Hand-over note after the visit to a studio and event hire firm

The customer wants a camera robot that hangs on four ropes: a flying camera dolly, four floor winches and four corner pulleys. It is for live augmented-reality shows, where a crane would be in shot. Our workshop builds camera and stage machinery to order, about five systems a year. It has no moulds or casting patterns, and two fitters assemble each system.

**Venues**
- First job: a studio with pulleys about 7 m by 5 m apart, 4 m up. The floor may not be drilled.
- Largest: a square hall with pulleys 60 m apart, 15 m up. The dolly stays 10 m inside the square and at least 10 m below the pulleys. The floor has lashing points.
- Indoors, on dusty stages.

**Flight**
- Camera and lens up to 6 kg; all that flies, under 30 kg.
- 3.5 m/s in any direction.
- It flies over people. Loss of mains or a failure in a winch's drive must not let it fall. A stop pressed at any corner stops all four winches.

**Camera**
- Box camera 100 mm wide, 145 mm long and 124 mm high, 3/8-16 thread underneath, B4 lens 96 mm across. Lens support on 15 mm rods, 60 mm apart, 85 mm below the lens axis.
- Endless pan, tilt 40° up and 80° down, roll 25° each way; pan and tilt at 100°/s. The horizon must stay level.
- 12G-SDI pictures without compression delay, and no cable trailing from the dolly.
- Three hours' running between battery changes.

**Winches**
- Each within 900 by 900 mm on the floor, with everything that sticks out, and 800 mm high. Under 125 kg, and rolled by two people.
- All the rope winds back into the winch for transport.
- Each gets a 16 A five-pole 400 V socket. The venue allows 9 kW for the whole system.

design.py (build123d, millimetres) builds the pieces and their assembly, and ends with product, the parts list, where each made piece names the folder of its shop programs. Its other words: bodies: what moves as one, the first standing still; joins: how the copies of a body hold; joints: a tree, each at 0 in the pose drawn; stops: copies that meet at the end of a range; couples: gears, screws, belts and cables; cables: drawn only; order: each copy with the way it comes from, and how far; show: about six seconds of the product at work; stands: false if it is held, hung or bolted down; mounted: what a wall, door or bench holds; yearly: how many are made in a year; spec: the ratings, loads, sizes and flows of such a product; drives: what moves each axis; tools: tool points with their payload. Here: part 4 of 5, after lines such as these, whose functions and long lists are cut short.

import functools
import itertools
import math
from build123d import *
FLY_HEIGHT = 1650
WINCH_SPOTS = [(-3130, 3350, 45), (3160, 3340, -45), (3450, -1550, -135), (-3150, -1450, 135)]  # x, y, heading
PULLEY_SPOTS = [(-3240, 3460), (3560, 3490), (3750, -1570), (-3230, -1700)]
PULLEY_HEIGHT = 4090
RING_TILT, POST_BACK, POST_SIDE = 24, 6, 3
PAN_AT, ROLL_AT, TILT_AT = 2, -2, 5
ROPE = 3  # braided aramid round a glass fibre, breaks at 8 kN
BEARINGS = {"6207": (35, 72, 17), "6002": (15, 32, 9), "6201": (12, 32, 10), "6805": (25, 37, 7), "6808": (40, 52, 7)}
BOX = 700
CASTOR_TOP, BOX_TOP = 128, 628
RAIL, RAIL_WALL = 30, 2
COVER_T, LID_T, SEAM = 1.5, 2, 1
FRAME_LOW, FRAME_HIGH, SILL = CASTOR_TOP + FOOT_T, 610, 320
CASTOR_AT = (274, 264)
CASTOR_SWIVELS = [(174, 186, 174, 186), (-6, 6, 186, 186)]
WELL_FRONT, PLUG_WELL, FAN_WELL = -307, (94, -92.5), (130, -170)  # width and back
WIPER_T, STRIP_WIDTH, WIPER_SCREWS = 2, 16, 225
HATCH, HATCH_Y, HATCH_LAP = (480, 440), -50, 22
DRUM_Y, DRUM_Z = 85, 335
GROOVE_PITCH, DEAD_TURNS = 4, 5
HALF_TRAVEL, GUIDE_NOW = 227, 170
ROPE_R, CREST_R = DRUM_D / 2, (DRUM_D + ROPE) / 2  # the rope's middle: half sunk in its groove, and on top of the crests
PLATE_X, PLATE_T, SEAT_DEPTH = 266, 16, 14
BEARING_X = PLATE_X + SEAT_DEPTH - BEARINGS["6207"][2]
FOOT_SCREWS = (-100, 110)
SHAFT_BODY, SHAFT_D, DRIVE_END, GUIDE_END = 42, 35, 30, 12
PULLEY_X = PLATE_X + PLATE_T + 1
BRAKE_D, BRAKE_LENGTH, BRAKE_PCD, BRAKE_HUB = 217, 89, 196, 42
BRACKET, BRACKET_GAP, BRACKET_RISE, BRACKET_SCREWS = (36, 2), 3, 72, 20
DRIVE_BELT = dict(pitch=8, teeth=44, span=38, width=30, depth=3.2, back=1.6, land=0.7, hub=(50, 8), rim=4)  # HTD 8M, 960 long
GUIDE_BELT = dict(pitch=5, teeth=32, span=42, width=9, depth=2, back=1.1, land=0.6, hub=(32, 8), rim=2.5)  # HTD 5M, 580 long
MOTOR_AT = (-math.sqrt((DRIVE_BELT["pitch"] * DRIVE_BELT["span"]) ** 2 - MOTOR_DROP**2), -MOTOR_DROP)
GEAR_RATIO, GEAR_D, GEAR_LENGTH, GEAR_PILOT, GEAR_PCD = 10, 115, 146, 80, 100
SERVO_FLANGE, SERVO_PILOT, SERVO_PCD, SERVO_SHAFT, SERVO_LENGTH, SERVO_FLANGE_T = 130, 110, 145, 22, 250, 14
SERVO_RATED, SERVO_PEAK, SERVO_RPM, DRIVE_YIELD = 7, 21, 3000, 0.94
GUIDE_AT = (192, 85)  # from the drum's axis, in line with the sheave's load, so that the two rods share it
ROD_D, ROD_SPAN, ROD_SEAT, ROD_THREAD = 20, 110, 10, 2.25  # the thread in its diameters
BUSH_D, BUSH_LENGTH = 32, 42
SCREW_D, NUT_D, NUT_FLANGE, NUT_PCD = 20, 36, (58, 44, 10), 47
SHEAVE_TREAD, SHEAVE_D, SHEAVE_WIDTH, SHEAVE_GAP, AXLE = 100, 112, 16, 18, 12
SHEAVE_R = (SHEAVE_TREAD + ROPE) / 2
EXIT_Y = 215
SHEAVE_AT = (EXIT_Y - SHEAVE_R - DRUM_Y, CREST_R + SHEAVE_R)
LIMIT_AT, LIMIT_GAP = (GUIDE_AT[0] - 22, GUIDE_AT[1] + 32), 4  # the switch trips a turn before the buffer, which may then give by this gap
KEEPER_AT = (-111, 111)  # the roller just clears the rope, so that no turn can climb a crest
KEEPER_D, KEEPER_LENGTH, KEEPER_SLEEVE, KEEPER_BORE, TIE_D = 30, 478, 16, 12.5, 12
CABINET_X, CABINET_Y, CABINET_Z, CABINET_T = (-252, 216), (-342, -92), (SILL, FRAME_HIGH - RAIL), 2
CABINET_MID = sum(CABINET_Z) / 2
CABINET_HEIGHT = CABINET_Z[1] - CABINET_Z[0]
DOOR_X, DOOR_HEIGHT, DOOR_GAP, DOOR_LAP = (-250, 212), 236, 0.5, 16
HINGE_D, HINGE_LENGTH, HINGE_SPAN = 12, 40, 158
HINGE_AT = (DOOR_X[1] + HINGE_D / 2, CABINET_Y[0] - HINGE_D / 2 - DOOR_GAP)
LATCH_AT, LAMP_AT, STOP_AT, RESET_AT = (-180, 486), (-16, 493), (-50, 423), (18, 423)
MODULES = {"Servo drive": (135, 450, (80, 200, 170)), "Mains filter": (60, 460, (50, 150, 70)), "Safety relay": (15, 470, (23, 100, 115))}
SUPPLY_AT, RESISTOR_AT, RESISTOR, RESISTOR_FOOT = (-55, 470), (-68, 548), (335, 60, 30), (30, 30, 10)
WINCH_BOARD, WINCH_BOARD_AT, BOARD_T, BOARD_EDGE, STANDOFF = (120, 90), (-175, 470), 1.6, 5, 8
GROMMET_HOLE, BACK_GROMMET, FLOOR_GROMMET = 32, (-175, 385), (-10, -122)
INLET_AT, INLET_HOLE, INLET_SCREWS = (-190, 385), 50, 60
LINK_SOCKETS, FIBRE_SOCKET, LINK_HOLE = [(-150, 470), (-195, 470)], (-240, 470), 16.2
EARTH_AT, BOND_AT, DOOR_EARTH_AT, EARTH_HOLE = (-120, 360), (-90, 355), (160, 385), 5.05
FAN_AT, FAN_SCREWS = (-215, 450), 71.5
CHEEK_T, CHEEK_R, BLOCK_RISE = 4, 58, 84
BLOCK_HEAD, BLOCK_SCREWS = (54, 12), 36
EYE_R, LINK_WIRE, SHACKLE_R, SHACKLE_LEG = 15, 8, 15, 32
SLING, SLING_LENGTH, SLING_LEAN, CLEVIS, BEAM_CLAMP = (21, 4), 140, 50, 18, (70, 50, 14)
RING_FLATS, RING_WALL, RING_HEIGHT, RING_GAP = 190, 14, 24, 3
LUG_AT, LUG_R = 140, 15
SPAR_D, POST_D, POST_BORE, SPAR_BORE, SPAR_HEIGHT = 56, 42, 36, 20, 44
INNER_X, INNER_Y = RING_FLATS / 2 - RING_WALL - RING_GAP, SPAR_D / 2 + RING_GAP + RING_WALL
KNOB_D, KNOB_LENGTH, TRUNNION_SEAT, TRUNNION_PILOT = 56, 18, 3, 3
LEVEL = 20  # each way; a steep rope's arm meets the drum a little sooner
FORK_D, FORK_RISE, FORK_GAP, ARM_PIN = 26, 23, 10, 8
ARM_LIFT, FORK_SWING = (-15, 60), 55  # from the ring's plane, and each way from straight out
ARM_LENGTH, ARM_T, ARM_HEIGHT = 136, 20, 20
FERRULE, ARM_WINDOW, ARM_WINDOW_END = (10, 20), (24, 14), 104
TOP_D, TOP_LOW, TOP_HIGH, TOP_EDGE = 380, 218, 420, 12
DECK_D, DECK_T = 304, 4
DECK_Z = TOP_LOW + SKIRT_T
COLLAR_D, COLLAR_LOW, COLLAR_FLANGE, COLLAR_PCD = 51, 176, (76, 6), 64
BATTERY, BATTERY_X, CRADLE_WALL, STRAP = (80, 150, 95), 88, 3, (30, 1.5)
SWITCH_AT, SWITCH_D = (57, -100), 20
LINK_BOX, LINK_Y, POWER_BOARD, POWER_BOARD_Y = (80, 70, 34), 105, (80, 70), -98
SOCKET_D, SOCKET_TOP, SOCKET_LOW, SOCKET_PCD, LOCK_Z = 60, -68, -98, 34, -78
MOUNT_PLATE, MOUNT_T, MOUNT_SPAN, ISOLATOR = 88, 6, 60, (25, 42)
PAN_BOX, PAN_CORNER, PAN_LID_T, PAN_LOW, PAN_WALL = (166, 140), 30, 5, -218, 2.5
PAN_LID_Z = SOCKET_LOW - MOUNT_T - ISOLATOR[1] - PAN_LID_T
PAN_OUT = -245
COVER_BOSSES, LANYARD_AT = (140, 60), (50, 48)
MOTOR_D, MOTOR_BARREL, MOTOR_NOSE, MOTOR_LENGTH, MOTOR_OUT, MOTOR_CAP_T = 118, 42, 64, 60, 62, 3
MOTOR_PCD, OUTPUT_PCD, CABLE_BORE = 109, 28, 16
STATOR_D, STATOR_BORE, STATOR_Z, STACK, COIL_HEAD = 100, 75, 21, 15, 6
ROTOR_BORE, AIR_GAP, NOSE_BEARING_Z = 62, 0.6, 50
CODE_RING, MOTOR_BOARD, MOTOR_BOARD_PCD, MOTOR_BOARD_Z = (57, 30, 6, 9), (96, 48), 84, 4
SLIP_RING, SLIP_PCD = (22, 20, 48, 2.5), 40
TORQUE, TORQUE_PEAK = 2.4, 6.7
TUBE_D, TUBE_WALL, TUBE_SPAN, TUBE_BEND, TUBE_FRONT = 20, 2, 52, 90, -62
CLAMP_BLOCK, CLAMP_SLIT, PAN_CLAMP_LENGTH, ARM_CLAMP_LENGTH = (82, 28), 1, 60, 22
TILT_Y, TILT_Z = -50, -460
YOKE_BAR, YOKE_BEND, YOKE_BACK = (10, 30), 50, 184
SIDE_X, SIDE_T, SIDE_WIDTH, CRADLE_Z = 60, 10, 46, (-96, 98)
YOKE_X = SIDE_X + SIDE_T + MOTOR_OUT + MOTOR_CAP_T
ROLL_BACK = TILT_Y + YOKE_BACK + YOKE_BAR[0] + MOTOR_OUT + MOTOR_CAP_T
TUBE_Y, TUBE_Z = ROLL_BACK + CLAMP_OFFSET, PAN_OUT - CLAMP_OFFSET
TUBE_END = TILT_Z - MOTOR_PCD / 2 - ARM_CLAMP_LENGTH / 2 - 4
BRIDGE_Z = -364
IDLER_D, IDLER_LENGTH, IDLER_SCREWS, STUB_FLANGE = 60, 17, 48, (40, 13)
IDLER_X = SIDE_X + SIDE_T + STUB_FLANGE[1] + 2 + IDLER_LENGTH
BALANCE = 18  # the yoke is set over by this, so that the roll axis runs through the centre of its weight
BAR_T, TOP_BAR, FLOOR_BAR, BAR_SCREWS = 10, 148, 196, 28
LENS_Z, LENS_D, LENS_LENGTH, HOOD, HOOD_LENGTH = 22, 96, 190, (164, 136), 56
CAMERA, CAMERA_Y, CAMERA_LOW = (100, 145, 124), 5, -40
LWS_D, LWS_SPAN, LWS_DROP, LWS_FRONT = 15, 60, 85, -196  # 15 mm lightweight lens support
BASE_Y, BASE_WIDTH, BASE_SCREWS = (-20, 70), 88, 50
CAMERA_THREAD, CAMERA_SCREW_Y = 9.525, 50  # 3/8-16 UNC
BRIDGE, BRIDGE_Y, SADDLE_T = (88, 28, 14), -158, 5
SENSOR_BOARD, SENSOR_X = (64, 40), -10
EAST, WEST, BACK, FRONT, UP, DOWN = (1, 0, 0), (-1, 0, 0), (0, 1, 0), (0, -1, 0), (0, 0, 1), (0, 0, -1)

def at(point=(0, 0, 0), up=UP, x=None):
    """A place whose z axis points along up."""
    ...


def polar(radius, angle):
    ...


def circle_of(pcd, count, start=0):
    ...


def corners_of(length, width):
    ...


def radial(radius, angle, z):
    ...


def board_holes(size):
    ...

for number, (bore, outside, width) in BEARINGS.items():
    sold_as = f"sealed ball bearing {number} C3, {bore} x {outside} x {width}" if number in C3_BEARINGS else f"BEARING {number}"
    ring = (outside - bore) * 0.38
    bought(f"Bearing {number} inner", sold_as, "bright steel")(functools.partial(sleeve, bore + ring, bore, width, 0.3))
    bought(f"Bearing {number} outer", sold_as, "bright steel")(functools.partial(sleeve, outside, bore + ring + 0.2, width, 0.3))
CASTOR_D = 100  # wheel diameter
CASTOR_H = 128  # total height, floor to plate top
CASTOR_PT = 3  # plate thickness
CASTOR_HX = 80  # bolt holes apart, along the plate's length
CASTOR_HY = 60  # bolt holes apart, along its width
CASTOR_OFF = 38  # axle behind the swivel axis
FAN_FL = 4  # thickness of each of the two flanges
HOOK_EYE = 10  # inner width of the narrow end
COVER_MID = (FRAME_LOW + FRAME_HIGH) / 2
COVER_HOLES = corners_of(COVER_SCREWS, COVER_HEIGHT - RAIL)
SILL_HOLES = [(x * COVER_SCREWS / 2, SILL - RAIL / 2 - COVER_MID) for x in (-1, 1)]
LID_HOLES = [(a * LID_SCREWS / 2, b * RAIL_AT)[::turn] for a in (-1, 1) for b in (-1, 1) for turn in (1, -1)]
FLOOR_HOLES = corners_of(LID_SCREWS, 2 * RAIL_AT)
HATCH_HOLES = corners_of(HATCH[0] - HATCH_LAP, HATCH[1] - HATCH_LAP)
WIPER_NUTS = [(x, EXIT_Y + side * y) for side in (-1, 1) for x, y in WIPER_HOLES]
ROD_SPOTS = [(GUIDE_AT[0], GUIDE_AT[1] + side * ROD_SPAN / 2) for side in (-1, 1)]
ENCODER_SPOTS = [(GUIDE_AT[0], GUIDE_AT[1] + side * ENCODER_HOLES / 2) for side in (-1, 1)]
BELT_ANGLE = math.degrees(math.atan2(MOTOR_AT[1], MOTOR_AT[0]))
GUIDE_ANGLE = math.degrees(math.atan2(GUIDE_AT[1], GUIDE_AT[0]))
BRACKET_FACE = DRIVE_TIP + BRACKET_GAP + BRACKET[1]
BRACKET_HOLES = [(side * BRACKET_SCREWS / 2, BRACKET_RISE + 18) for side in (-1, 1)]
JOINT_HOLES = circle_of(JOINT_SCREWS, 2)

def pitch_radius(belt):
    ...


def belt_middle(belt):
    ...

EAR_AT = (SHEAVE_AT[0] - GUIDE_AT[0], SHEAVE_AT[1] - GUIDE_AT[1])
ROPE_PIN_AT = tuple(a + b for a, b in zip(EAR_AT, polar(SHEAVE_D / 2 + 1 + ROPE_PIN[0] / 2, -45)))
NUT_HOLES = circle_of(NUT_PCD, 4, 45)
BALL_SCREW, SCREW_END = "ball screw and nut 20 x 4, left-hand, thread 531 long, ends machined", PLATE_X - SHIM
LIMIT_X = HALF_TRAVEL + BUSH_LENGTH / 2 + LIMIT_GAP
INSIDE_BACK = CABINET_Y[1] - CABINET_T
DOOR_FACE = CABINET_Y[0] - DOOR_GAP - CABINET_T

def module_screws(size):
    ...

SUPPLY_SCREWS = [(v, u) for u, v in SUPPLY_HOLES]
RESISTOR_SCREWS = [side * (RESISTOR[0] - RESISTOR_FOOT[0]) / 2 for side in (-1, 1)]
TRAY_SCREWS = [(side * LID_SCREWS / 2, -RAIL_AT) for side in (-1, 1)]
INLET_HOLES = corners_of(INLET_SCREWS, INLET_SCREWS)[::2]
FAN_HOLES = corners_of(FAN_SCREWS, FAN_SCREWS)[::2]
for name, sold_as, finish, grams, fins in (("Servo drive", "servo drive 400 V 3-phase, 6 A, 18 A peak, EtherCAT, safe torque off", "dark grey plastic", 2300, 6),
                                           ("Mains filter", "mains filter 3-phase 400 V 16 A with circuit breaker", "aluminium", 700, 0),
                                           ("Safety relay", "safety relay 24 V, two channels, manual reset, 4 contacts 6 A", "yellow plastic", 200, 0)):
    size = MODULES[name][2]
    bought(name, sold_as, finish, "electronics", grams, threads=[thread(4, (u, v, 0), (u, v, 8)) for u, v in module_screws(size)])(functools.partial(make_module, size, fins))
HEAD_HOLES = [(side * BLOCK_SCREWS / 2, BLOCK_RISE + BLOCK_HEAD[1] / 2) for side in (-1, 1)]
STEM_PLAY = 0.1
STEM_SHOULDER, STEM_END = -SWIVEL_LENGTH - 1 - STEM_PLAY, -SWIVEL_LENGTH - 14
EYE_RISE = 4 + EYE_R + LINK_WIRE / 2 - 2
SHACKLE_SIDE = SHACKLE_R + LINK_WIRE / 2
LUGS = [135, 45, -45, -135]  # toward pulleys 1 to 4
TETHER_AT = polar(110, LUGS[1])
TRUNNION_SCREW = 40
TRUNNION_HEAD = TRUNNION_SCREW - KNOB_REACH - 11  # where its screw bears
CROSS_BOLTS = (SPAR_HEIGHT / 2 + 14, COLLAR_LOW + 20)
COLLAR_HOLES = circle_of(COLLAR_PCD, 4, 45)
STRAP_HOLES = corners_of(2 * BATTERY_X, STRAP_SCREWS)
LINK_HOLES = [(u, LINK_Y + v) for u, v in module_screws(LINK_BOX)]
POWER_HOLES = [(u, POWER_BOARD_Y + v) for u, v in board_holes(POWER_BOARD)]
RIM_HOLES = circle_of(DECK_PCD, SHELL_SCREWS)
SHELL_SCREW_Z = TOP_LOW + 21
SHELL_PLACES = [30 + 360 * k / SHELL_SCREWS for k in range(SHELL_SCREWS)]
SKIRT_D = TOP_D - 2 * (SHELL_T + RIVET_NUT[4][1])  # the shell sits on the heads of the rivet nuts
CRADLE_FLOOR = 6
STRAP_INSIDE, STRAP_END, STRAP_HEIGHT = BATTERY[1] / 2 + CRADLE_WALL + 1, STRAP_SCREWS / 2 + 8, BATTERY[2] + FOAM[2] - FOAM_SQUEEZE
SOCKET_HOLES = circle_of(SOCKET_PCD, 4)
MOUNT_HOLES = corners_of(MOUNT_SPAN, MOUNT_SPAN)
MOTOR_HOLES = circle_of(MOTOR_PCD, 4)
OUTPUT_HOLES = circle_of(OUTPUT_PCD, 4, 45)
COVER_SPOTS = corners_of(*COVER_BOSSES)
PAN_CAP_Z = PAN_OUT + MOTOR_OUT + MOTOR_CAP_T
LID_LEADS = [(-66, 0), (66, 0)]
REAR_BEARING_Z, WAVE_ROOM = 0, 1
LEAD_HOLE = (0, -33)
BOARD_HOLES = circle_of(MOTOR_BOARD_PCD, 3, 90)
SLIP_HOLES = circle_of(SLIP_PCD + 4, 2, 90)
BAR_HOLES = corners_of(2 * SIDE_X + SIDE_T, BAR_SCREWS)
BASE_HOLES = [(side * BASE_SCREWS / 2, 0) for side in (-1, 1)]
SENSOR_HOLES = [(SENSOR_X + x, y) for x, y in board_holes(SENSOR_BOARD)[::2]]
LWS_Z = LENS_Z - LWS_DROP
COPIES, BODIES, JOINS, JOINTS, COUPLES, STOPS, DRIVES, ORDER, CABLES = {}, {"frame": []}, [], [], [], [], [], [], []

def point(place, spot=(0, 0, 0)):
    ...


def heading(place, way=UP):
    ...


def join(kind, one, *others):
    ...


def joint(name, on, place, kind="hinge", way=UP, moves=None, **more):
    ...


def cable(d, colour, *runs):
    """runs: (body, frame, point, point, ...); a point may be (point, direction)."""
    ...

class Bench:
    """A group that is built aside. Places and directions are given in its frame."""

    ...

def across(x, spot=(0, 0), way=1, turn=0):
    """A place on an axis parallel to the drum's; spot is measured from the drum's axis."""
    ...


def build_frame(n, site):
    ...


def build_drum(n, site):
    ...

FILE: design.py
def build_sheave(name, frame, axle_body, body):
    wheel = Bench(name, frame, body)
    sheave = wheel.put("Sheave")
    inner, outer = wheel.bearing("6201", Pos(0, 0, -BEARINGS["6201"][2] / 2), axle_body, body, UP)
    join("press", sheave, outer)
    return wheel, sheave, inner


def build_guide(n, site):
    body, half = f"guide {n}", BUSH_LENGTH / 2
    guide = Bench(body, site * across(GUIDE_NOW, GUIDE_AT), body)
    carriage = guide.put("Carriage", Pos(0, 0, -half))
    join("glue", carriage, *guide.each("Linear bush", [Pos(0, side * ROD_SPAN / 2, -half) for side in (-1, 1)], UP, 50))
    join("press", carriage, guide.put("Rope pin", Pos(*ROPE_PIN_AT, -half), UP, 40))
    screw, nut = guide.step([guide.copy("Ball screw", Pos(0, 0, -GUIDE_NOW), f"guide screw {n}"), guide.copy("Ball nut", Pos(0, 0, half))], UP, 550)
    guide.screws("ISO7380 M5x20", [Pos(x, y, half + NUT_FLANGE[2]) for x, y in NUT_HOLES])
    for side in (-1, 1):
        guide.put("Screw shim", at((0, 0, side * SCREW_END - GUIDE_NOW), (0, 0, side)), (0, 0, side), 45, f"guide screw {n}")
    axle = Pos(*EAR_AT)
    guide.put("Load pin", axle * at((0, 0, -half), DOWN), DOWN, 50)
    guide.put("Sheave spacer", axle * Pos(0, 0, -SHEAVE_GAP / 2), UP, 50)
    guide.take(build_sheave(f"guide sheave {n}", guide.frame * axle, body, f"guide sheave {n}")[0], UP, 50)
    guide.put("Sheave spacer", axle * Pos(0, 0, BEARINGS["6201"][2] / 2), UP, 30)
    guide.put("Lock nut M12", axle * Pos(0, 0, SHEAVE_GAP / 2), UP, 30)
    joint(body, "frame", guide.frame, "slide", range=[-HALF_TRAVEL - GUIDE_NOW, HALF_TRAVEL - GUIDE_NOW])
    joint(f"guide screw {n}", "frame", guide.frame, way=DOWN)
    joint(f"guide sheave {n}", body, guide.frame * axle)
    return guide, carriage, screw, nut

def build_drive(n, site):
    """Drum, rope guide, brake and motor between their two plates."""
    unit, end = Bench(f"drive {n}", site, "frame"), Bench(f"drive plate {n}", site, "frame")
    drum_body, screw_body, outside = f"winch {n}", f"guide screw {n}", PLATE_X + PLATE_T
    drum, shaft, pulley_key = build_drum(n, site)
    guide, carriage, screw, nut = build_guide(n, site)
    for bench, piece, side in ((unit, "Brake plate", -1), (end, "Drive plate", 1)):
        plate = bench.put(piece, across(PLATE_X if side > 0 else -outside))
        for number, x, spot, body, inside in (("6207", BEARING_X, (0, 0), drum_body, shaft), ("6002", PLATE_X, GUIDE_AT, screw_body, screw)):
            inner, outer = bench.bearing(number, across(side * x, spot, side), body, "frame", (-side, 0, 0))
            join("press", outer, plate)
            join("press", inner, inside)
    unit.unit(["Drum brake", ("Drum brake rotor", drum_body)], across(-PLATE_X), EAST, 100, BELT_ANGLE)
    unit.screws("ISO4762 M8x30", [across(-outside, spot, -1) for spot in circle_of(BRAKE_PCD, 4)])
    unit.take(drum, EAST, 200)
    rods = unit.each("Guide rod", [across(0, spot) for spot in ROD_SPOTS], EAST, 30)
    left = unit.each("Buffer", [across(-PLATE_X, spot) for spot in ROD_SPOTS], EAST, 560)
    unit.take(guide, EAST, 600)
    right = unit.each("Buffer", [across(PLATE_X, spot, -1) for spot in ROD_SPOTS], EAST, 40)
    for rod, *buffers in zip(rods, left, right):
        join("press", rod, *buffers)
    unit.put("Tie rod", across(0, KEEPER_AT), EAST, 30)
    unit.put("Keeper sleeve", across(-PLATE_X, KEEPER_AT), EAST, 560)
    unit.put("Keeper roller", across(-KEEPER_LENGTH / 2, KEEPER_AT), EAST, 560, f"keeper {n}")
    unit.put("Keeper sleeve", across(PLATE_X, KEEPER_AT, -1), EAST, 40)
    unit.take(end, EAST, 80)
    unit.screws("ISO4762 M8x20", [across(side * outside, spot, side) for side in (-1, 1) for spot in ROD_SPOTS])
    unit.screws("ISO4762 M6x25", [across(side * outside, KEEPER_AT, side) for side in (-1, 1)])
    gear = across(PLATE_X, MOTOR_AT, turn=BELT_ANGLE)
    _, sun, carrier = unit.unit(["Gearbox", ("Gearbox input", f"motor {n}"), ("Gearbox output", f"gearbox {n}")], gear, WEST, 80)
    unit.each("Washer M8", [gear * Pos(x, y, PLATE_T) for x, y in circle_of(GEAR_PCD, 4, 45)], EAST, 10)
    unit.screws("ISO4017 M8x30", [gear * Pos(x, y, PLATE_T + 1.6) for x, y in circle_of(GEAR_PCD, 4, 45)])  # a spanner reaches them behind the pulley
    servo = gear * Pos(0, 0, -GEAR_LENGTH) * Rot(0, 0, 180)
    motor, rotor = unit.unit(["Servo motor", ("Servo shaft", f"motor {n}")], servo, WEST, 70)
    join("press", sun, rotor)  # keyed, and gripped by the gearbox's own clamp hub
    unit.screws("ISO4762 M8x25", [servo * at((x, y, -SERVO_FLANGE_T), DOWN) for x, y in circle_of(SERVO_PCD, 4, 45)])

    def belt_stage(bench, name, belt, side, turn, spot, bodies):
        places = [across(side * PULLEY_X, s, side, turn) for s in ((0, 0), spot)]
        pulleys = [bench.put(f"{name} pulley", place, (side, 0, 0), 60, body) for place, body in zip(places, bodies)]
        bore = DRIVE_END if belt is DRIVE_BELT else GUIDE_END
        for place, body in zip(places, bodies):
            seat = place * radial(bore / 2 + 10, -90, belt["hub"][1] / 2)
            bench.screws("ISO4026 M5x10", [seat], body, then=[Vector(heading(seat)) * pitch_radius(belt), (side * 120, 0, 0)])
        return pulleys, bench.put(f"{name} belt", places[0] * Pos(0, 0, belt_middle(belt)), in_place="wound")  # endless: it goes on with its pulleys

    (on_drum, on_screw), belt = belt_stage(unit, "Guide", GUIDE_BELT, -1, GUIDE_ANGLE, GUIDE_AT, (drum_body, screw_body))
    for side in (-1, 1):
        unit.put("Limit switch", across(side * LIMIT_X, LIMIT_AT, side), (side, 0, 0), 60)
        unit.put("Switch nut", across(side * outside, LIMIT_AT, side), (side, 0, 0), 30)
    COUPLES.append({"follows": screw_body, "drive": drum_body, "between": [on_screw, on_drum], "belt": belt})
    COUPLES.append({"follows": f"guide {n}", "drive": screw_body, "ratio": -GROOVE_PITCH / 360, "between": [nut, screw], "unit": True, "left": True})
    joint(drum_body, "frame", drum.frame, way=DOWN, range=DRUM_RANGE)  # the whole drum; in a given room the controller allows less
    joint(f"gearbox {n}", "frame", site * gear, way=DOWN)
    joint(f"motor {n}", "frame", site * gear, way=DOWN)
    joint(f"keeper {n}", "frame", site * across(0, KEEPER_AT))
    STOPS.extend({"joint": f"guide {n}", "at": side * HALF_TRAVEL - GUIDE_NOW, "between": [carriage, buffers[0]]} for side, buffers in ((-1, left), (1, right)))
    DRIVES.append({"joint": drum_body, "by": [motor, rotor], "rated": round(SERVO_RATED * GEAR_RATIO * DRIVE_YIELD), "peak": round(SERVO_PEAK * GEAR_RATIO * DRIVE_YIELD),
                   "speed": SERVO_RPM * 6 // GEAR_RATIO, "brake": True})

    def finish(winch):
        """What stands out past the frame's rails goes on once the unit is in."""
        join("press", shaft, winch.put("Pulley key", across(0, turn=BELT_ANGLE) * pulley_key, heading(across(0, turn=BELT_ANGLE), EAST), 20, drum_body))
        join("press", carrier, winch.put("Pulley key", across(0, MOTOR_AT, turn=BELT_ANGLE) * pulley_key, heading(gear, EAST), 20, f"gearbox {n}"))
        (driven, driver), belt = belt_stage(winch, "Drive", DRIVE_BELT, 1, BELT_ANGLE, MOTOR_AT, (drum_body, f"gearbox {n}"))
        COUPLES.append({"follows": f"gearbox {n}", "drive": drum_body, "between": [driver, driven], "belt": belt})
        COUPLES.append({"follows": f"motor {n}", "drive": f"gearbox {n}", "ratio": GEAR_RATIO, "between": [sun, carrier], "unit": True})
        winch.step([winch.copy("Guide encoder", across(outside, GUIDE_AT)), winch.copy("Guide encoder hub", across(PULLEY_X, GUIDE_AT), screw_body)], EAST, 60)
        winch.screws("ISO4026 M4x4", [across(PULLEY_X, GUIDE_AT) * radial(10, 180, 7)], screw_body, then=[(0, -30, 0), (0, 0, 230)])
        winch.screws("ISO4762 M3x10", [across(outside + 2, spot) for spot in ENCODER_SPOTS])
        bracket = Bench(f"joint bracket {n}", site, "frame")
        join("press", bracket.put("Joint bracket", across(outside)), *bracket.each("Clinch nut M3", [across(BRACKET_FACE - BRACKET[1], spot, -1) for spot in JOINT_HOLES], WEST, 10))
        winch.take(bracket, EAST, 40)
        winch.screws("ISO7380 M4x10", [across(outside + BRACKET[1], spot) for spot in BRACKET_HOLES])
        join("glue", shaft, winch.unit(["Fibre joint", ("Fibre joint rotor", drum_body)], across(BRACKET_FACE), EAST, 40)[1])  # silicone, which gives and can be cut
        winch.screws("ISO7380 M3x6", [across(BRACKET_FACE + 2, spot) for spot in JOINT_HOLES])

    return unit, finish


def facing(x, y, z, way=FRONT):
    """A place on an upright wall, with its y axis up."""
    return at((x, y, z), way, (-way[1], way[0], 0))


def earth_stud(bench, sheet, place):
    """place: on the sheet's far face, looking through it."""
    join("press", sheet, bench.put("Earth stud", place, heading(place, DOWN), 15))
    bench.put("Earth washer", place * Pos(0, 0, CABINET_T), heading(place), 20)
    bench.put("Earth nut", place * Pos(0, 0, CABINET_T + 1), heading(place), 20)


def build_cabinet(n, site):
    box, door = Bench(f"cabinet {n}", site, "frame"), Bench(f"door {n}", site, f"door {n}")
    (left, right), (front, back), t = CABINET_X, CABINET_Y, CABINET_T
    tray = box.put("Cabinet tray", Pos(0, 0, CABINET_MID))
    sides = [box.put("Plug side", facing(left, 0, CABINET_MID, EAST), WEST), box.put("Fan side", facing(right - t, 0, CABINET_MID, EAST), EAST)]
    rim = box.put("Door frame", facing(0, front + t, CABINET_MID), FRONT)
    join("weld", tray, *sides, rim)  # TIG, stitched
    join("weld", box.put("Cabinet roof", Pos(0, 0, CABINET_Z[1] - t), UP, 20), tray, *sides, rim)
    hinges = [Pos(*HINGE_AT, CABINET_MID + side * HINGE_SPAN / 2) for side in (-1, 1)]
    knuckles = box.each("Hinge knuckle", hinges, FRONT, 30)
    join("weld", rim, *knuckles)
    fan = facing(right - t, *FAN_AT, WEST)
    box.step([box.copy("Fan frame", fan), box.copy("Fan rotor", fan)], WEST, 0, path=[heading(site, (-60, 0, 0)), heading(site, (0, -200, 0))])
    for u, v in FAN_HOLES:  # the nuts lie between its flanges
        box.put("Lock nut M4", fan * Pos(-u, v, FAN_FL), path=[heading(site * fan, (-u / 2, v / 2, 0)), heading(site, (-60, 0, 0)), heading(site, (0, -250, 0))])
    box.screws("ISO7380 M4x12", [fan * at((-u, v, -t), DOWN) for u, v in FAN_HOLES])
    board = facing(WINCH_BOARD_AT[0], back, WINCH_BOARD_AT[1])
    join("press", tray, *box.each("Standoff", [board * Pos(u, v) for u, v in board_holes(WINCH_BOARD)], BACK, 12))
    for x, z in (EARTH_AT, BOND_AT):
        earth_stud(box, tray, facing(x, back, z))
    box.put("Winch board", board * Pos(0, 0, STANDOFF), FRONT, 60)
    box.screws("ISO7380 M3x6", [board * Pos(u, v, STANDOFF + BOARD_T) for u, v in board_holes(WINCH_BOARD)])
    for name, (x, z, size) in MODULES.items():
        box.put(name, facing(x, INSIDE_BACK, z), FRONT, 40)
    box.screws("ISO7380 M4x8", [facing(x + u, back, z + v, BACK) for x, z, size in MODULES.values() for u, v in module_screws(size)])
    box.put("Power supply", facing(SUPPLY_AT[0], INSIDE_BACK, SUPPLY_AT[1]) * Rot(0, 0, -90), FRONT, 60)
    behind_supply = [facing(SUPPLY_AT[0] + u, back, SUPPLY_AT[1] + v, BACK) for u, v in SUPPLY_SCREWS]
    box.each("Washer M3", behind_supply, BACK, 10)
    box.screws("ISO7380 M3x4", [place * Pos(0, 0, 0.5) for place in behind_supply])
    box.put("Braking resistor", facing(RESISTOR_AT[0], back, RESISTOR_AT[1], BACK), BACK, 30)
    box.screws("ISO7380 M4x8", [facing(RESISTOR_AT[0] + u, INSIDE_BACK, RESISTOR_AT[1]) for u in RESISTOR_SCREWS])
    join("snap", tray, box.put("Grommet", facing(BACK_GROMMET[0], back, BACK_GROMMET[1]), FRONT, 20), box.put("Grommet", Pos(*FLOOR_GROMMET, CABINET_Z[0]), UP, 20))
    inlet = facing(left, *INLET_AT, WEST)
    join("press", sides[0], *box.each("Clinch nut M4", [inlet * at((u, v, -t), DOWN) for u, v in INLET_HOLES], EAST, 10))
    mains = box.put("Mains inlet", inlet, WEST, 40)
    box.screws("ISO7380 M4x10", [inlet * Pos(u, v, 6) for u, v in INLET_HOLES])
    for spot in LINK_SOCKETS:
        join("press", *box.unit(["Link socket shell", "Link socket insert"], facing(left, *spot, WEST), WEST, 30))
    box.each("Link socket nut", [facing(left, *spot, WEST) for spot in LINK_SOCKETS], EAST, 20)
    box.put("Fibre socket", facing(left, *FIBRE_SOCKET, WEST), WEST, 30)
    box.put("Fibre socket nut", facing(left + t, *FIBRE_SOCKET, EAST), EAST, 20)

    leaf = door.put("Door", facing(0, DOOR_FACE + t, CABINET_MID))
    join("weld", leaf, *door.each("Hinge socket", hinges, FRONT, 30))
    earth_stud(door, leaf, facing(DOOR_EARTH_AT[0], DOOR_FACE, DOOR_EARTH_AT[1], BACK))
    for spot, before, nut, behind in ((STOP_AT, ["Stop body", "Stop head"], "Stop nut", "Stop contacts"), (RESET_AT, ["Reset barrel", "Reset button"], "Reset nut", "Reset blocks"),
                                      (LAMP_AT, ["Lamp body", "Lamp lens", "Lamp terminals"], "Lamp nut", None)):
        place = facing(spot[0], DOOR_FACE, spot[1])
        parts = door.unit(before, place, FRONT, 60)
        if spot == LAMP_AT:
            join("glue", *parts[:2])  # the lens is cemented on
        for piece in filter(None, (nut, behind)):
            door.put(piece, place, BACK, 60)
    latch = facing(LATCH_AT[0], DOOR_FACE, LATCH_AT[1])
    housing, handle = door.unit(["Latch housing", ("Latch handle", f"latch {n}")], latch, FRONT, 30)
    door.put("Latch nut", latch * Pos(0, 0, -t - 5), BACK, 30)
    cam = door.put("Latch cam", latch, BACK, 30, f"latch {n}")
    joint(f"door {n}", "frame", site * hinges[0], range=[0, 170], after={f"latch {n}": 90}, holds_by=[cam, rim])
    joint(f"latch {n}", f"door {n}", site * latch, range=[0, 90], holds_by=[handle, housing])

    def hang_door(winch):
        winch.take(door, turn={"at": point(site, (DOOR_X[0], CABINET_Y[0] - 4, 0)), "axis": list(DOWN), "angle": 2}, path=[heading(site, (12, 0, 0)), heading(site, (0, -120, 0))])
        for side, hinge, knuckle in zip((1, -1), hinges, knuckles):
            join("press", knuckle, winch.put("Hinge pin", hinge, path=[[0, 0, side * 45], heading(site, (0, -30, 0))]))

    return box, hang_door, inlet, mains


FRAME_EARTH = at((*TRAY_SCREWS[0], SILL - RAIL), DOWN)


def build_winch(n, site):
    frame, corners = build_frame(n, site)
    winch = Bench(f"winch {n}", site, "frame")
    winch.steps = frame.steps
    drive, finish = build_drive(n, site)
    winch.take(drive, path=[heading(site, move) for move in ((0, 0, 2), (-12, -6, 0), (0, 0, 500))])
    winch.screws("ISO4762 M8x16", [at((side * (PLATE_X + PLATE_T / 2), DRUM_Y + y, FRAME_LOW + RAIL - RAIL_WALL), DOWN) for side in (-1, 1) for y in FOOT_SCREWS])
    finish(winch)
    cabinet, hang_door, inlet, mains = build_cabinet(n, site)
    winch.take(cabinet, FRONT, 320)
    for side, (x, y) in itertools.product((-1, 1), TRAY_SCREWS):
        winch.screws("ISO7380 M5x14", [at((x, y, CABINET_MID - side * (CABINET_HEIGHT / 2 - CABINET_T)), (0, 0, side))], then=[(-x / 5, 0, side * 40), (0, -60, 0)])
    winch.put("Earth washer", FRAME_EARTH, DOWN, 10)
    winch.screws("ISO7380 M5x14", [FRAME_EARTH * Pos(0, 0, 1)], then=[(0, -60, 0)])
    hang_door(winch)
    walls = [("Front cover", FRONT, COVER_HOLES + SILL_HOLES), ("Plug cover", WEST, COVER_HOLES), ("Plain cover", BACK, COVER_HOLES), ("Plain cover", EAST, COVER_HOLES)]
    wells = {WEST: ("Plug well", PLUG_WELL[0]), EAST: ("Fan well", FAN_WELL[0])}
    for piece, way, holes in walls:
        place = facing(*(Vector(way) * (BOX / 2 - COVER_T) + Vector(0, 0, COVER_MID)), way)
        if way in wells:
            side, (channel, width) = Bench(f"{wells[way][0].lower()} {n}", site, "frame"), wells[way]
            join("weld", side.put(piece, place), side.put(channel, Pos(way[0] * (BOX / 2 - COVER_T - width / 2), 0, CABINET_MID), (-way[0], 0, 0), 20))
            winch.take(side, way, width + 20)
        else:
            winch.put(piece, place, way, 60)
        winch.screws("ISO7380 M5x14", [place * Pos(u, v, COVER_T) for u, v in holes])
    winch.put("Floor cover", Pos(0, 0, FRAME_LOW - COVER_T), DOWN, 40)
    winch.screws("ISO7380 M5x14", [at((x, y, FRAME_LOW - COVER_T), DOWN) for x, y in FLOOR_HOLES])
    spots = [Pos(x, y, CASTOR_TOP) * Rot(0, 0, 90) for x, y in corners_of(2 * CASTOR_AT[0], 2 * CASTOR_AT[1])]
    for letter, spot, swivel in zip("abcd", spots, CASTOR_SWIVELS[n % 2]):
        fork, wheel = f"castor {n}{letter}", f"wheel {n}{letter}"
        parts = winch.unit(["Castor plate", ("Castor fork", fork), ("Castor pedal", fork), ("Castor wheel", wheel)], spot, DOWN, 50, swivel - 90)
        join("stake", parts[1], parts[2])
        joint(fork, "frame", site * spot)
        joint(wheel, fork, site * spot * Rot(0, 0, swivel - 90) * Pos(-CASTOR_OFF, 0, CASTOR_D / 2 - CASTOR_H), way=BACK)
    for side in (-1, 1):
        winch.screws("ISO4017 M8x12", [spot * at((side * CASTOR_HX / 2, y * CASTOR_HY / 2, -CASTOR_PT), DOWN) for spot in spots for y in (-1, 1)], then=[(0, side * 20, 0), (0, 0, -100)])
    top = Bench(f"lid {n}", site * Pos(0, 0, FRAME_HIGH), "frame")
    lid = top.put("Lid")
    join("press", lid, *top.each("Clinch nut M4", [at((x, HATCH_Y + y, 0), DOWN) for x, y in HATCH_HOLES], DOWN, 10))
    join("press", lid, *top.each("Clinch nut M4", [at((x, y, 0), DOWN) for x, y in WIPER_NUTS], DOWN, 10))
    halves = [Pos(0, EXIT_Y, LID_T) * Rot(0, 0, turn) for turn in (0, 180)]
    top.each("Rope wiper", halves, UP, 20)
    top.each("Wiper strip", [half * Pos(0, 0, WIPER_T) for half in halves], UP, 20)
    top.screws("ISO7380 M4x8", [Pos(x, y, LID_T + WIPER_T + COVER_T) for x, y in WIPER_NUTS])
    top.put("Hatch", Pos(0, HATCH_Y, LID_T), UP, 20)
    top.screws("ISO7380 M4x6", [Pos(x, HATCH_Y + y, LID_T + COVER_T) for x, y in HATCH_HOLES])
    winch.take(top, UP, 40)
    winch.screws("ISO7380 M5x14", [Pos(x, y, FRAME_HIGH + LID_T) for x, y in LID_HOLES])
    winch.each("Eye bolt", [corner * Pos(0, 0, BOX_TOP) * Rot(0, 0, turn) for corner, turn in zip(corners, (20, 45, -45, -15))], UP, 30)
    join("press", mains, winch.put("Mains connector", inlet, WEST, 60))  # plugged on, and kept by the hook of its lid
    return winch


def swivel(bench, place, piece, washer, body):
    """A stem through its bush, closed by washer and lock nut; place is the stem's top."""
    name = bench.put(piece, place, UP, 40, body)
    under = at(point(place, (0, 0, STEM_SHOULDER)), DOWN)
    bench.put(washer[0], under, DOWN, 15, body)
    bench.put("Lock nut M8", under * Pos(0, 0, washer[1]), DOWN, 15, body)
    return name


def build_block(n, frame):
    """frame: at the sheave's centre, with +x toward the dolly."""
    block = Bench(f"block {n}", frame, f"block {n}")
    head, top = block.put("Block head", Pos(0, 0, BLOCK_RISE)), BLOCK_RISE + BLOCK_HEAD[1]
    join("press", head, block.put("Swivel bush", at((0, 0, BLOCK_RISE), DOWN), DOWN, 20))  # the block hangs on its flange
    eye = swivel(block, Pos(0, 0, top + STEM_PLAY), "Swivel eye", ("Washer M8", 1.6), "frame")
    for side in (-1, 1):
        block.put("Block cheek", facing(0, side * SHEAVE_GAP / 2, 0, (0, side, 0)), (0, side, 0), 30)
        block.screws("ISO7380 M5x12", [facing(x, side * (SHEAVE_GAP / 2 + CHEEK_T), z, (0, side, 0)) for x, z in HEAD_HOLES])
        if side < 0:
            block.screws("ISO4017 M12x45", [facing(0, -SHEAVE_GAP / 2 - CHEEK_T, 0)])
            block.put("Sheave spacer", facing(0, -SHEAVE_GAP / 2, 0, BACK), BACK, 50)
            block.take(build_sheave(f"sheave {n}", frame * facing(0, 0, 0, BACK), block.body, f"sheave {n}")[0], BACK, 50)
            block.put("Sheave spacer", facing(0, BEARINGS["6201"][2] / 2, 0, BACK), BACK, 40)
    block.put("Lock nut M12", facing(0, SHEAVE_GAP / 2 + CHEEK_T, 0, BACK), BACK, 30)
    bow = Pos(0, 0, top + STEM_PLAY + EYE_RISE + EYE_R - LINK_WIRE - 0.05 + SHACKLE_R)
    pin, tip = bow * Pos(0, 0, SHACKLE_LEG), {"at": point(frame * bow), "axis": heading(frame, EAST), "angle": 90}
    join("linked", eye, block.put("Shackle", pin * Rot(0, 180, 0), body="frame", turn=tip, path=[[0, 0, LINK_WIRE - EYE_R], heading(frame, (0, -70, 0))]))
    strap = pin * Rot(0, -SLING_LEAN, 0)
    block.put("Sling", strap, UP, 40, "frame")
    block.put("Shackle pin", pin * facing(0, -SHACKLE_SIDE, 0), FRONT, 45, "frame")
    clevis = Pos(point(strap, (0, 0, SLING_LENGTH)))
    anchor = block.put("Beam clamp", clevis, UP, 40, "frame")
    block.screws("ISO4762 M8x40", [clevis * facing(0, -SHACKLE_SIDE, 0)], "frame")
    joint(block.body, "frame", frame * Pos(0, 0, top))
    joint(f"sheave {n}", block.body, frame, way=BACK)
    return block, anchor


def build_motor(name, frame, case, angle, cap="Motor cap"):
    """A direct-drive joint: the housing belongs to the body case, the shaft to the body name."""
    motor, back, rotor = Bench(f"{name} motor", frame, case), Bench(f"{name} cap", frame, case), Bench(f"{name} rotor", frame, name)
    housing = motor.put("Motor housing")
    nose = motor.bearing("6808", Pos(0, 0, NOSE_BEARING_Z), name, case, DOWN, 70)
    stator = motor.unit(["Stator", "Windings"], Pos(0, 0, STATOR_Z), DOWN, 50)[0]
    shaft, magnets = rotor.put("Motor shaft", Rot(0, 0, angle)), rotor.put("Rotor", Pos(0, 0, STATOR_Z), DOWN, 50)
    join("glue", shaft, magnets, rotor.put("Code ring", Pos(0, 0, CODE_RING[3]), DOWN, 20))
    motor.take(rotor, DOWN, 70)
    lid = back.put(cap)
    join("press", lid, back.put("Cable bush 9", at((*LEAD_HOLE, -MOTOR_CAP_T), DOWN), DOWN, 10))
    back.put("Wave washer", Pos(0, 0, REAR_BEARING_Z - WAVE_ROOM), UP, 15)
    rear = back.bearing("6805", Pos(0, 0, REAR_BEARING_Z), name, case, UP)
    join("glue", lid, rear[1])  # slides in the cap until the washer has set the preload, then the retaining compound hardens
    back.each("Board spacer", [Pos(x, y, MOTOR_BOARD_Z - 2) for x, y in BOARD_HOLES], UP, 10)
    back.put("Motor board", Pos(0, 0, MOTOR_BOARD_Z), UP, 20)
    back.screws("ISO7380 M3x8", [Pos(x, y, MOTOR_BOARD_Z + BOARD_T) for x, y in BOARD_HOLES])
    motor.take(back, DOWN, 20)
    join("glue", housing, stator)
    join("press", shaft, nose[0], rear[0])
    join("press", housing, nose[1])
    DRIVES.append({"joint": name, "by": [stator, magnets], "rated": TORQUE, "peak": TORQUE_PEAK, "speed": 90 if name == "roll" else 120})
    return motor, shaft


def cap_screws(bench, size, frame, spots, grip):
    bench.screws(size, [frame * at((x, y, -MOTOR_CAP_T - grip), DOWN) for x, y in spots])


CENTRE = Pos(0, 0, FLY_HEIGHT)
RING, INNER = CENTRE * Rot(-RING_TILT, 0, 0), CENTRE * Rot(-POST_BACK, 0, 0)
SPAR = INNER * Rot(0, POST_SIDE, 0)
PAN = SPAR * Rot(0, 0, PAN_AT)
ROLL = PAN * Pos(0, TILT_Y, TILT_Z) * Rot(0, ROLL_AT, 0)
YOKE = ROLL * Pos(BALANCE, 0, 0)
TILT = YOKE * Rot(TILT_AT, 0, 0)
PAN_MOTOR = at((0, 0, PAN_OUT + MOTOR_OUT), DOWN)
ROLL_MOTOR = facing(0, ROLL_BACK - MOTOR_CAP_T, TILT_Z)
TILT_MOTOR = facing(-YOKE_X + MOTOR_CAP_T, 0, 0, EAST)
LENS_MOUNT = facing(0, CAMERA_Y, LENS_Z)
DRUM_RANGE = [(GUIDE_NOW - HALF_TRAVEL) * 360 / GROOVE_PITCH, (GUIDE_NOW + HALF_TRAVEL) * 360 / GROOVE_PITCH]
SQUARE = RING_TILT - POST_BACK  # the pitch at which the post stands square to the ring
LEVELLING = {"ring": {"range": [SQUARE - LEVEL, SQUARE + LEVEL]}, "inner ring": {"range": [-LEVEL - POST_SIDE, LEVEL - POST_SIDE], "after": {"level pitch": SQUARE}}}
ROPE_PER_DEGREE = math.radians(ROPE_R)


def build_camera():
    camera = Bench("camera", TILT, "tilt")
    camera.put("Camera base", facing(0, BASE_Y[1], 0))
    camera.put("Camera", Pos(), UP, 20)
    camera.put("Camera screw", at((0, CAMERA_SCREW_Y, CAMERA_LOW - 10), DOWN), DOWN, 60)
    camera.each("Lens rod", [facing(side * LWS_SPAN / 2, BASE_Y[1], LWS_Z) for side in (-1, 1)], BACK, 300)
    camera.screws("ISO4026 M5x6", [at((side * (LWS_SPAN / 2 + LWS_D / 2 + 6), BASE_Y[0] + 14, LWS_Z), (side, 0, 0)) for side in (-1, 1)])
    bridge = facing(0, BRIDGE_Y + BRIDGE[2] / 2, LWS_Z)
    camera.put("Lens bridge", bridge, FRONT, 45)
    for side in (-1, 1):
        camera.put("Wing screw", at((side * (LWS_SPAN / 2 + LWS_D / 2 + 10), BRIDGE_Y, LWS_Z), (side, 0, 0), UP), (side, 0, 0), 15)
    camera.put("Lens saddle", bridge * Pos(0, 0, BRIDGE[2]), FRONT, 40)
    camera.put("Wing screw", bridge * Pos(0, 0, BRIDGE[2] + SADDLE_T) * Rot(0, 0, 50), FRONT, 15)
    camera.step([camera.copy("Lens", LENS_MOUNT), camera.copy("Lens drive", LENS_MOUNT), camera.copy("Lens glass", LENS_MOUNT * Pos(0, 0, LENS_LENGTH - 6)),
                 camera.copy("Lens hood", LENS_MOUNT * Pos(0, 0, LENS_LENGTH - 11))], FRONT, 200)
    return camera


def build_head():
    """From the cradle up to the socket that hangs on the post."""
    yoke = Bench("yoke", YOKE, "roll")
    motor, _ = build_motor("tilt", YOKE * TILT_MOTOR, "roll", TILT_AT, "Tilt cap")
    cap_screws(motor, "ISO7380 M4x12", Pos(), MOTOR_HOLES[1::2], 0)
    turned = Rot(0, 0, TILT_AT)
    motor.put("Cradle side", turned * Pos(0, 0, MOTOR_OUT), UP, 20, "tilt")
    motor.screws("ISO7380 M5x20", [turned * Pos(x, y, MOTOR_OUT + SIDE_T) for x, y in OUTPUT_HOLES], "tilt")
    idler = Bench("idler", TILT, "tilt")
    idler.put("Cradle side", facing(SIDE_X, 0, 0, EAST))
    stub = idler.put("Stub axle", facing(SIDE_X + SIDE_T, 0, 0, EAST), EAST, 20)
    idler.screws("ISO7380 M5x16", [facing(SIDE_X, y, z, WEST) for y, z in OUTPUT_HOLES])
    inner, _ = idler.bearing("6805", facing(IDLER_X - IDLER_LENGTH, 0, 0, EAST), "tilt", "roll", EAST)
    join("press", inner, stub)
    idler.put("Idler", Rot(-TILT_AT, 0, 0) * facing(IDLER_X, 0, 0, WEST), EAST, 20, "roll")

    roll, _ = build_motor("roll", PAN * ROLL_MOTOR, "pan", -ROLL_AT)
    cap_screws(roll, "ISO7380 M4x12", Pos(), MOTOR_HOLES[::2], 0)
    yoke.take(roll)
    bar = yoke.put("Yoke", Pos(), FRONT, 30)
    yoke.screws("ISO7380 M5x20", [facing(u - BALANCE, YOKE_BACK, v) for u, v in OUTPUT_HOLES])
    join("press", bar, yoke.put("Cable bush 12", facing(-BALANCE, YOKE_BACK, 0), FRONT, 15), yoke.put("Cable bush 12", facing(-YOKE_X - YOKE_BAR[0], 0, 0, WEST), WEST, 15))
    yoke.take(motor, FRONT, 150)
    cap_screws(yoke, "ISO7380 M4x25", TILT_MOTOR, MOTOR_HOLES[::2], YOKE_BAR[0])
    yoke.take(idler, FRONT, 150)
    yoke.screws("ISO7380 M5x20", [facing(IDLER_X + YOKE_BAR[0], side * IDLER_SCREWS / 2, 0, EAST) for side in (-1, 1)])
    cradle = Bench("cradle", TILT, "tilt")
    cradle.steps = yoke.steps
    low, high = CRADLE_Z
    cradle.put("Floor bar", Pos(0, 0, low - BAR_T), DOWN, 20)
    cradle.screws("ISO7380 M4x20", [at((x, y, low - BAR_T), DOWN) for x, y in BAR_HOLES])
    cradle.take(build_camera(), FRONT, 300)
    cradle.screws("ISO7380 M6x20", [at((x, y, low - BAR_T), DOWN) for x, y in BASE_HOLES])
    cradle.put("Top bar", Pos(0, 0, high), UP, 20)
    cradle.screws("ISO7380 M4x20", [Pos(x, y, high + BAR_T) for x, y in BAR_HOLES])
    cradle.each("Board spacer", [Pos(x, y, high + BAR_T) for x, y in SENSOR_HOLES], UP, 10)
    cradle.put("Sensor board", Pos(SENSOR_X, 0, high + BAR_T + 2), UP, 20)
    cradle.screws("ISO7380 M3x10", [Pos(x, y, high + BAR_T + 2 + BOARD_T) for x, y in SENSOR_HOLES])

    arm = Bench("head", PAN, "pan")
    arm.steps = cradle.steps
    clamps = [Pos(0, ROLL_BACK, z) for z in (TILT_Z - MOTOR_PCD / 2, TILT_Z + MOTOR_PCD / 2, BRIDGE_Z)]
    opposite, clamp = Pos(0, CLAMP_BLOCK[1], 0) * Rot(0, 0, 180), at((0, 0, PAN_OUT), BACK)
    arm.each("Arm clamp", clamps[:2], BACK, 20)
    tubes = arm.each("Arm tube", [Pos(side * TUBE_SPAN / 2, 0, 0) for side in (-1, 1)], BACK, 320)
    arm.put("Arm clamp", clamps[2], path=[heading(PAN, (0, -20, 0)), heading(PAN, (150, 0, 0))])
    arm.each("Arm clamp", [place * opposite for place in clamps], BACK, 20)
    cap_screws(arm, "ISO4762 M4x40", ROLL_MOTOR, MOTOR_HOLES[1::2], CLAMP_BLOCK[1])
    arm.screws("ISO4762 M4x35", [clamps[2] * facing(0, CLAMP_BLOCK[1], 0, BACK)])
    arm.put("Lock nut M4", clamps[2] * facing(0, 0, 0), FRONT, 12)
    for half, way in ((clamp, UP), (clamp * opposite, DOWN)):
        join("press", arm.put("Pan clamp", half, way, 20), arm.put("Cable bush 12", half * facing(0, 0, 0), way, 15))
    for side, tube in zip((-1, 1), tubes):
        join("press", tube, arm.put("Tube plug", facing(side * TUBE_SPAN / 2, TUBE_FRONT, TUBE_Z), FRONT, 15), arm.put("Tube plug", at((side * TUBE_SPAN / 2, TUBE_Y, TUBE_END), DOWN), DOWN, 15))

    pan, shaft = build_motor("pan", SPAR * PAN_MOTOR, "spar", -PAN_AT)
    slip = at((0, 0, -MOTOR_CAP_T), DOWN)
    join("glue", shaft, pan.unit(["Slip ring", ("Slip ring rotor", "pan")], slip, DOWN, 30)[1])  # silicone, which gives and can be cut
    pan.screws("ISO7380 M3x6", [slip * Pos(x, y, SLIP_RING[3]) for x, y in SLIP_HOLES])
    mount = Bench("pan housing", SPAR, "spar")
    mount.put("Head socket")
    join("press", mount.put("Mount plate", Pos(0, 0, SOCKET_LOW - MOUNT_T), DOWN, 20), mount.put("Cable bush 18", at((0, 0, SOCKET_LOW - MOUNT_T), DOWN), DOWN, 10))
    mount.screws("ISO7380 M5x14", [at((x, y, SOCKET_LOW - MOUNT_T), DOWN) for x, y in SOCKET_HOLES])
    mount.each("Isolator", [Pos(x, y, PAN_LID_Z + PAN_LID_T) for x, y in MOUNT_HOLES], DOWN, 20)
    mount.screws("ISO7380 M6x12", [Pos(x, y, SOCKET_LOW) for x, y in MOUNT_HOLES])
    lid, top = Bench("pan lid", SPAR, "spar"), PAN_LID_Z + PAN_LID_T
    join("press", lid.put("Pan lid", Pos(0, 0, PAN_LID_Z)), lid.put("Cable bush 18", Pos(0, 0, top), UP, 10), *lid.each("Cable bush 9", [Pos(x, y, top) for x, y in LID_LEADS], UP, 10))
    lid.put("Tether eye", Pos(*LANYARD_AT, top), UP, 15)
    lid.put("Nut M6", at((*LANYARD_AT, PAN_LID_Z), DOWN), DOWN, 10)
    mount.take(lid, DOWN, 40)
    mount.screws("ISO7380 M6x12", [at((x, y, PAN_LID_Z), DOWN) for x, y in MOUNT_HOLES])
    mount.each("Pillar", [Pos(x, y, PAN_CAP_Z) for x, y in MOTOR_HOLES], DOWN, 20)
    mount.take(pan, DOWN, 60)
    mount.screws("ISO4762 M4x50", [Pos(x, y, PAN_LID_Z + PAN_LID_T) for x, y in MOTOR_HOLES])
    arm.take(mount, UP, 30)
    arm.screws("ISO4762 M5x40", [at((x, y, PAN_OUT - CLAMP_BLOCK[1]), DOWN) for x, y in OUTPUT_HOLES])
    arm.frame, arm.body = SPAR, "spar"
    for name, turn, way in (("front pan cover", 0, FRONT), ("back pan cover", 180, BACK)):
        cover = Bench(name, SPAR * Pos(0, 0, PAN_LID_Z) * Rot(0, 0, turn), "spar")
        join("press", cover.put("Pan cover"), *cover.each("Insert M4", [Pos(x, y) for x, y in COVER_SPOTS[2:]], UP, 12))  # melted in
        arm.take(cover, way, 90)
    arm.screws("ISO7380 M4x12", [Pos(x, y, top) for x, y in COVER_SPOTS])
    joint("pan", "spar", SPAR * Pos(0, 0, PAN_OUT))
    joint("roll", "pan", ROLL * Pos(0, YOKE_BACK + YOKE_BAR[0], 0), way=BACK, range=[-30 - ROLL_AT, 30 - ROLL_AT])
    joint("tilt", "roll", YOKE * Pos(-SIDE_X - SIDE_T, 0, 0), way=EAST, range=[-45 - TILT_AT, 90 - TILT_AT])  # plus looks down
    return arm

def build_top():
    top, floor = Bench("top drum", SPAR, "spar"), DECK_Z + DECK_T
    deck = top.put("Deck", Pos(0, 0, DECK_Z))
    join("press", deck, *top.each("Standoff", [Pos(x, y, DECK_Z) for x, y in POWER_HOLES], DOWN, 12))
    join("press", deck, *top.each("Clinch nut M4", [Pos(x, y, floor) for x, y in RIM_HOLES], UP, 10), *top.each("Clinch nut M5", [at((x, y, DECK_Z), DOWN) for x, y in STRAP_HOLES], DOWN, 10))
    top.unit(["Battery switch", "Battery switch rocker"], at((*SWITCH_AT, DECK_Z), DOWN), DOWN, 40)
    top.put("Battery switch nut", Pos(*SWITCH_AT, floor), UP, 30)
    top.put("Collar", Pos(), DOWN, 20)
    top.screws("ISO7380 M5x10", [Pos(x, y, floor) for x, y in COLLAR_HOLES])
    skirt = top.put("Skirt", Pos(0, 0, TOP_LOW), DOWN, 60)
    top.screws("ISO7380 M4x8", [at((x, y, TOP_LOW), DOWN) for x, y in RIM_HOLES])
    for angle in SHELL_PLACES:
        join("crimp", skirt, top.put("Rivet nut M4", radial(SKIRT_D / 2, angle, SHELL_SCREW_Z), (*polar(1, angle), 0), 15))
    top.put("Power board", Pos(0, POWER_BOARD_Y, DECK_Z + STANDOFF), UP, 20)
    top.screws("ISO7380 M3x6", [Pos(x, y, DECK_Z + STANDOFF + BOARD_T) for x, y in POWER_HOLES])
    top.put("Video link", Pos(0, LINK_Y, floor), UP, 20)
    top.screws("ISO7380 M4x10", [at((x, y, DECK_Z), DOWN) for x, y in LINK_HOLES])
    for piece, z in (("Battery cradle", 0), ("Battery", CRADLE_FLOOR)):
        top.each(piece, [Pos(side * BATTERY_X, 0, floor + z) for side in (-1, 1)], UP, 110)
    for name, side in (("left strap", -1), ("right strap", 1)):
        strap = Bench(name, SPAR * Pos(side * BATTERY_X, 0, floor + CRADLE_FLOOR), "spar")
        join("glue", strap.put("Battery strap"), strap.put("Battery foam", Pos(0, 0, STRAP_HEIGHT), DOWN, 110))
        top.take(strap, UP, 110)
    top.screws("ISO7380 M5x14", [Pos(x, y, floor + CRADLE_FLOOR + STRAP[1]) for x, y in STRAP_HOLES])
    top.put("Top shell", at((0, 0, TOP_HIGH), DOWN), UP, 220)
    top.screws("ISO7380 M4x12", [radial(TOP_D / 2, angle, SHELL_SCREW_Z) for angle in SHELL_PLACES])
    return top


def build_dolly():
    ring = Bench("dolly", SPAR, "spar")
    ring.put("Spar")
    for frame, piece, body, carried, reach, ways in ((INNER, "Inner ring", "inner ring", "spar", INNER_Y, (FRONT, BACK)), (RING, "Outer ring", "ring", "inner ring", RING_FLATS / 2, (EAST, WEST))):
        ring.frame, ring.body = frame, body
        bare, faces = Bench(piece.lower(), frame, body), {way: facing(*(Vector(way) * reach), way) for way in ways}
        hoop = bare.put(piece)
        join("press", hoop, *[bare.put("Pivot bush", face * Pos(0, 0, -TRUNNION_SEAT), way, 20) for way, face in faces.items()])
        pads = {way: bare.put("Friction pad", face, way, 10) for way, face in faces.items()}
        ring.take(bare, UP, 90)
        for way, face in faces.items():
            ring.put("Trunnion", face, way, 30, carried)
            ring.screws(f"ISO4762 M6x{TRUNNION_SCREW}", [face * Pos(0, 0, TRUNNION_HEAD)], carried)
            join("glue", pads[way], hoop)
        joint("level pitch" if body == "ring" else "level roll", body, frame, way=WEST if body == "ring" else BACK, moves=carried, holds_by="load", **LEVELLING[body])
    tether = Bench("tether", HOOK, "ring")
    hook = tether.put("Tether hook")
    swing = {"at": point(HOOK, (0, 0, HOOK_EYE / 2)), "axis": heading(HOOK, FRONT), "angle": 90}
    join("linked", hook, tether.put("Tether eye", HOOK.inverse() * TETHER_EYE, turn=swing, path=[heading(HOOK, (0, 0, 21)), heading(HOOK, (40, 0, 0))]))
    tether.put("Tether gate", Pos(), EAST, 20)  # springs shut
    ring.take(tether, DOWN, 20)
    for n, rope in enumerate(ROPES, 1):
        fork, arm = rope.fork, rope.arm
        ring.frame = fork
        join("press", hoop, ring.put("Fork bush", Pos(0, 0, -1), UP, 20))
        yoke = swivel(ring, Pos(), "Fork", ("Large washer", 2), f"fork {n}")
        ring.frame = arm
        ring.put("Rope arm", Rot(90, 0, 0), EAST, 40, f"arm {n}")
        join("press", yoke, ring.put("Arm pin", Rot(90, 0, 0), BACK, 30, f"fork {n}"))
        ring.put("Rope socket", at((ARM_LENGTH, 0, 0), EAST), EAST, 25, f"arm {n}")
        chain = (("arm 1", "fork 1"), ("fork 1", "ring")) if n == 1 else ((f"fork {n}", f"arm {n}"), ("ring", f"fork {n}"))
        sense, yaw = -1 if n == 1 else 1, (rope.yaw - LUGS[n - 1] + 180) % 360 - 180
        lifts, swings = (sorted(round(sense * angle) for angle in ends) for ends in ([rope.lift - a for a in ARM_LIFT], [a * FORK_SWING - yaw for a in (-1, 1)]))
        joint(f"arm {n}", chain[0][0], arm, way=BACK, moves=chain[0][1], range=lifts, after={"level pitch": SQUARE}, holds_by="load")
        joint(f"fork {n}", chain[1][0], fork, moves=chain[1][1], range=swings, after={"level pitch": SQUARE}, holds_by="load")
    ring.frame, ring.body = SPAR, "spar"
    ring.put("Post", Pos(), UP, 50)
    ring.screws("ISO7380 M6x10", [facing(0, side * POST_D / 2, CROSS_BOLTS[0], (0, side, 0)) for side in (-1, 1)])
    ring.take(build_top(), UP, 50)
    ring.screws("ISO7380 M5x60", [facing(0, -COLLAR_D / 2, CROSS_BOLTS[1])])
    ring.put("Lock nut M5", facing(0, COLLAR_D / 2, CROSS_BOLTS[1], BACK), BACK, 15)
    ring.take(build_head(), DOWN, 40)
    ring.put("Lock screw", facing(0, -SOCKET_D / 2, LOCK_Z) * Rot(0, 0, 90), FRONT, 70)
    return ring


TETHER_EYE = RING * at((*TETHER_AT, -RING_HEIGHT / 2), DOWN, BACK)
HOOK = at(point(TETHER_EYE, (0, 0, 13)), DOWN) * Pos(0, 0, 6.3)
SITES = [Pos(x, y, 0) * Rot(0, 0, turn) for x, y, turn in WINCH_SPOTS]
LUG_PLACES = [Pos(*polar(LUG_AT, angle), 1) for angle in LUGS]


def bearing_of(vector):
    """A direction's heading and elevation."""
    return math.degrees(math.atan2(vector.Y, vector.X)), math.degrees(math.asin(vector.Z / vector.length))


class Rope:
    """Where rope n runs with the ring at a given place: its block, fork and arm point along it."""

    def __init__(self, n, ring):
        centre, lug = Vector(*PULLEY_SPOTS[n - 1], PULLEY_HEIGHT), ring * LUG_PLACES[n - 1]
        pin = lug * Pos(0, 0, FORK_RISE)
        reach = pin.position - centre
        self.heading, rise = bearing_of(reach)
        self.slope = math.degrees(math.asin(SHEAVE_R / reach.length)) - rise
        self.length = math.sqrt(reach.length**2 - SHEAVE_R**2)
        self.block = Pos(centre) * Rot(0, 0, self.heading)
        self.line = self.block * Rot(0, self.slope, 0) * Pos(0, 0, SHEAVE_R)
        self.yaw, self.lift = bearing_of((pin.inverse() * self.line).position)
        self.fork = lug * Rot(0, 0, self.yaw)
        self.arm = self.fork * Pos(0, 0, FORK_RISE) * Rot(0, -self.lift, 0)


ROPES = [Rope(n, RING) for n in range(1, 5)]
studio, ANCHORS = Bench("studio", Pos(), "frame"), []
for n, (site, rope) in enumerate(zip(SITES, ROPES), 1):
    studio.take(build_winch(n, site))
    pulley, anchor = build_block(n, rope.block)
    studio.take(pulley, DOWN)
    ANCHORS.append(anchor)
studio.take(build_dolly())

joint("rope 1", "sheave 1", ROPES[0].arm * Pos(ARM_LENGTH, 0, 0), "slide", WEST, "arm 1", range=[round(a * ROPE_PER_DEGREE, 1) for a in DRUM_RANGE])
COUPLES.append({"follows": "rope 1", "drive": "winch 1", "ratio": ROPE_PER_DEGREE, "cable": True})


# ======== Ropes and cables; the ties that hold the leads to tubes, yoke and cabinet are left out

LEAD, ORANGE, YELLOW, EARTH, GREY = "black rubber", "#e2741c plastic", "#e3c24a plastic", "#7fae2e plastic", "grey plastic"


def run_rope(n, site, rope):
    """From the drum, round the guide's sheave, up through the lid and over the corner block to the dolly."""
    sheave = site * across(GUIDE_NOW, SHEAVE_AT)
    way_out = Vector(point(site, (GUIDE_NOW, EXIT_Y, BOX_TOP)))
    rise = heading(rope.block.inverse(), (Vector(point(rope.block, (-SHEAVE_R, 0, 0))) - way_out).normalized())
    cable(ROPE, "#26262a plastic",
          (f"winch {n}", site * across(GUIDE_NOW), ((0, ROPE_R, 0), EAST)),
          (f"guide {n}", sheave, *[((*polar(SHEAVE_R, a - 90), 0), (*polar(1, a), 0)) for a in (0, 45, 90)]),
          (f"guide {n}", Pos(way_out), ((0, 0, 0), heading(rope.block, rise))),
          (f"block {n}", rope.block, ((-SHEAVE_R, 0, 0), rise), *[((x, 0, z), (z, 0, -x)) for x, z in (polar(SHEAVE_R, 135), (0, SHEAVE_R))]),
          (f"sheave {n}", rope.line, ((0, 0, 0), EAST)),
          (f"arm {n}", rope.arm, ((ARM_LENGTH + 5, 0, 0), WEST), ((ARM_LENGTH - FERRULE[1], 0, 0), WEST)))
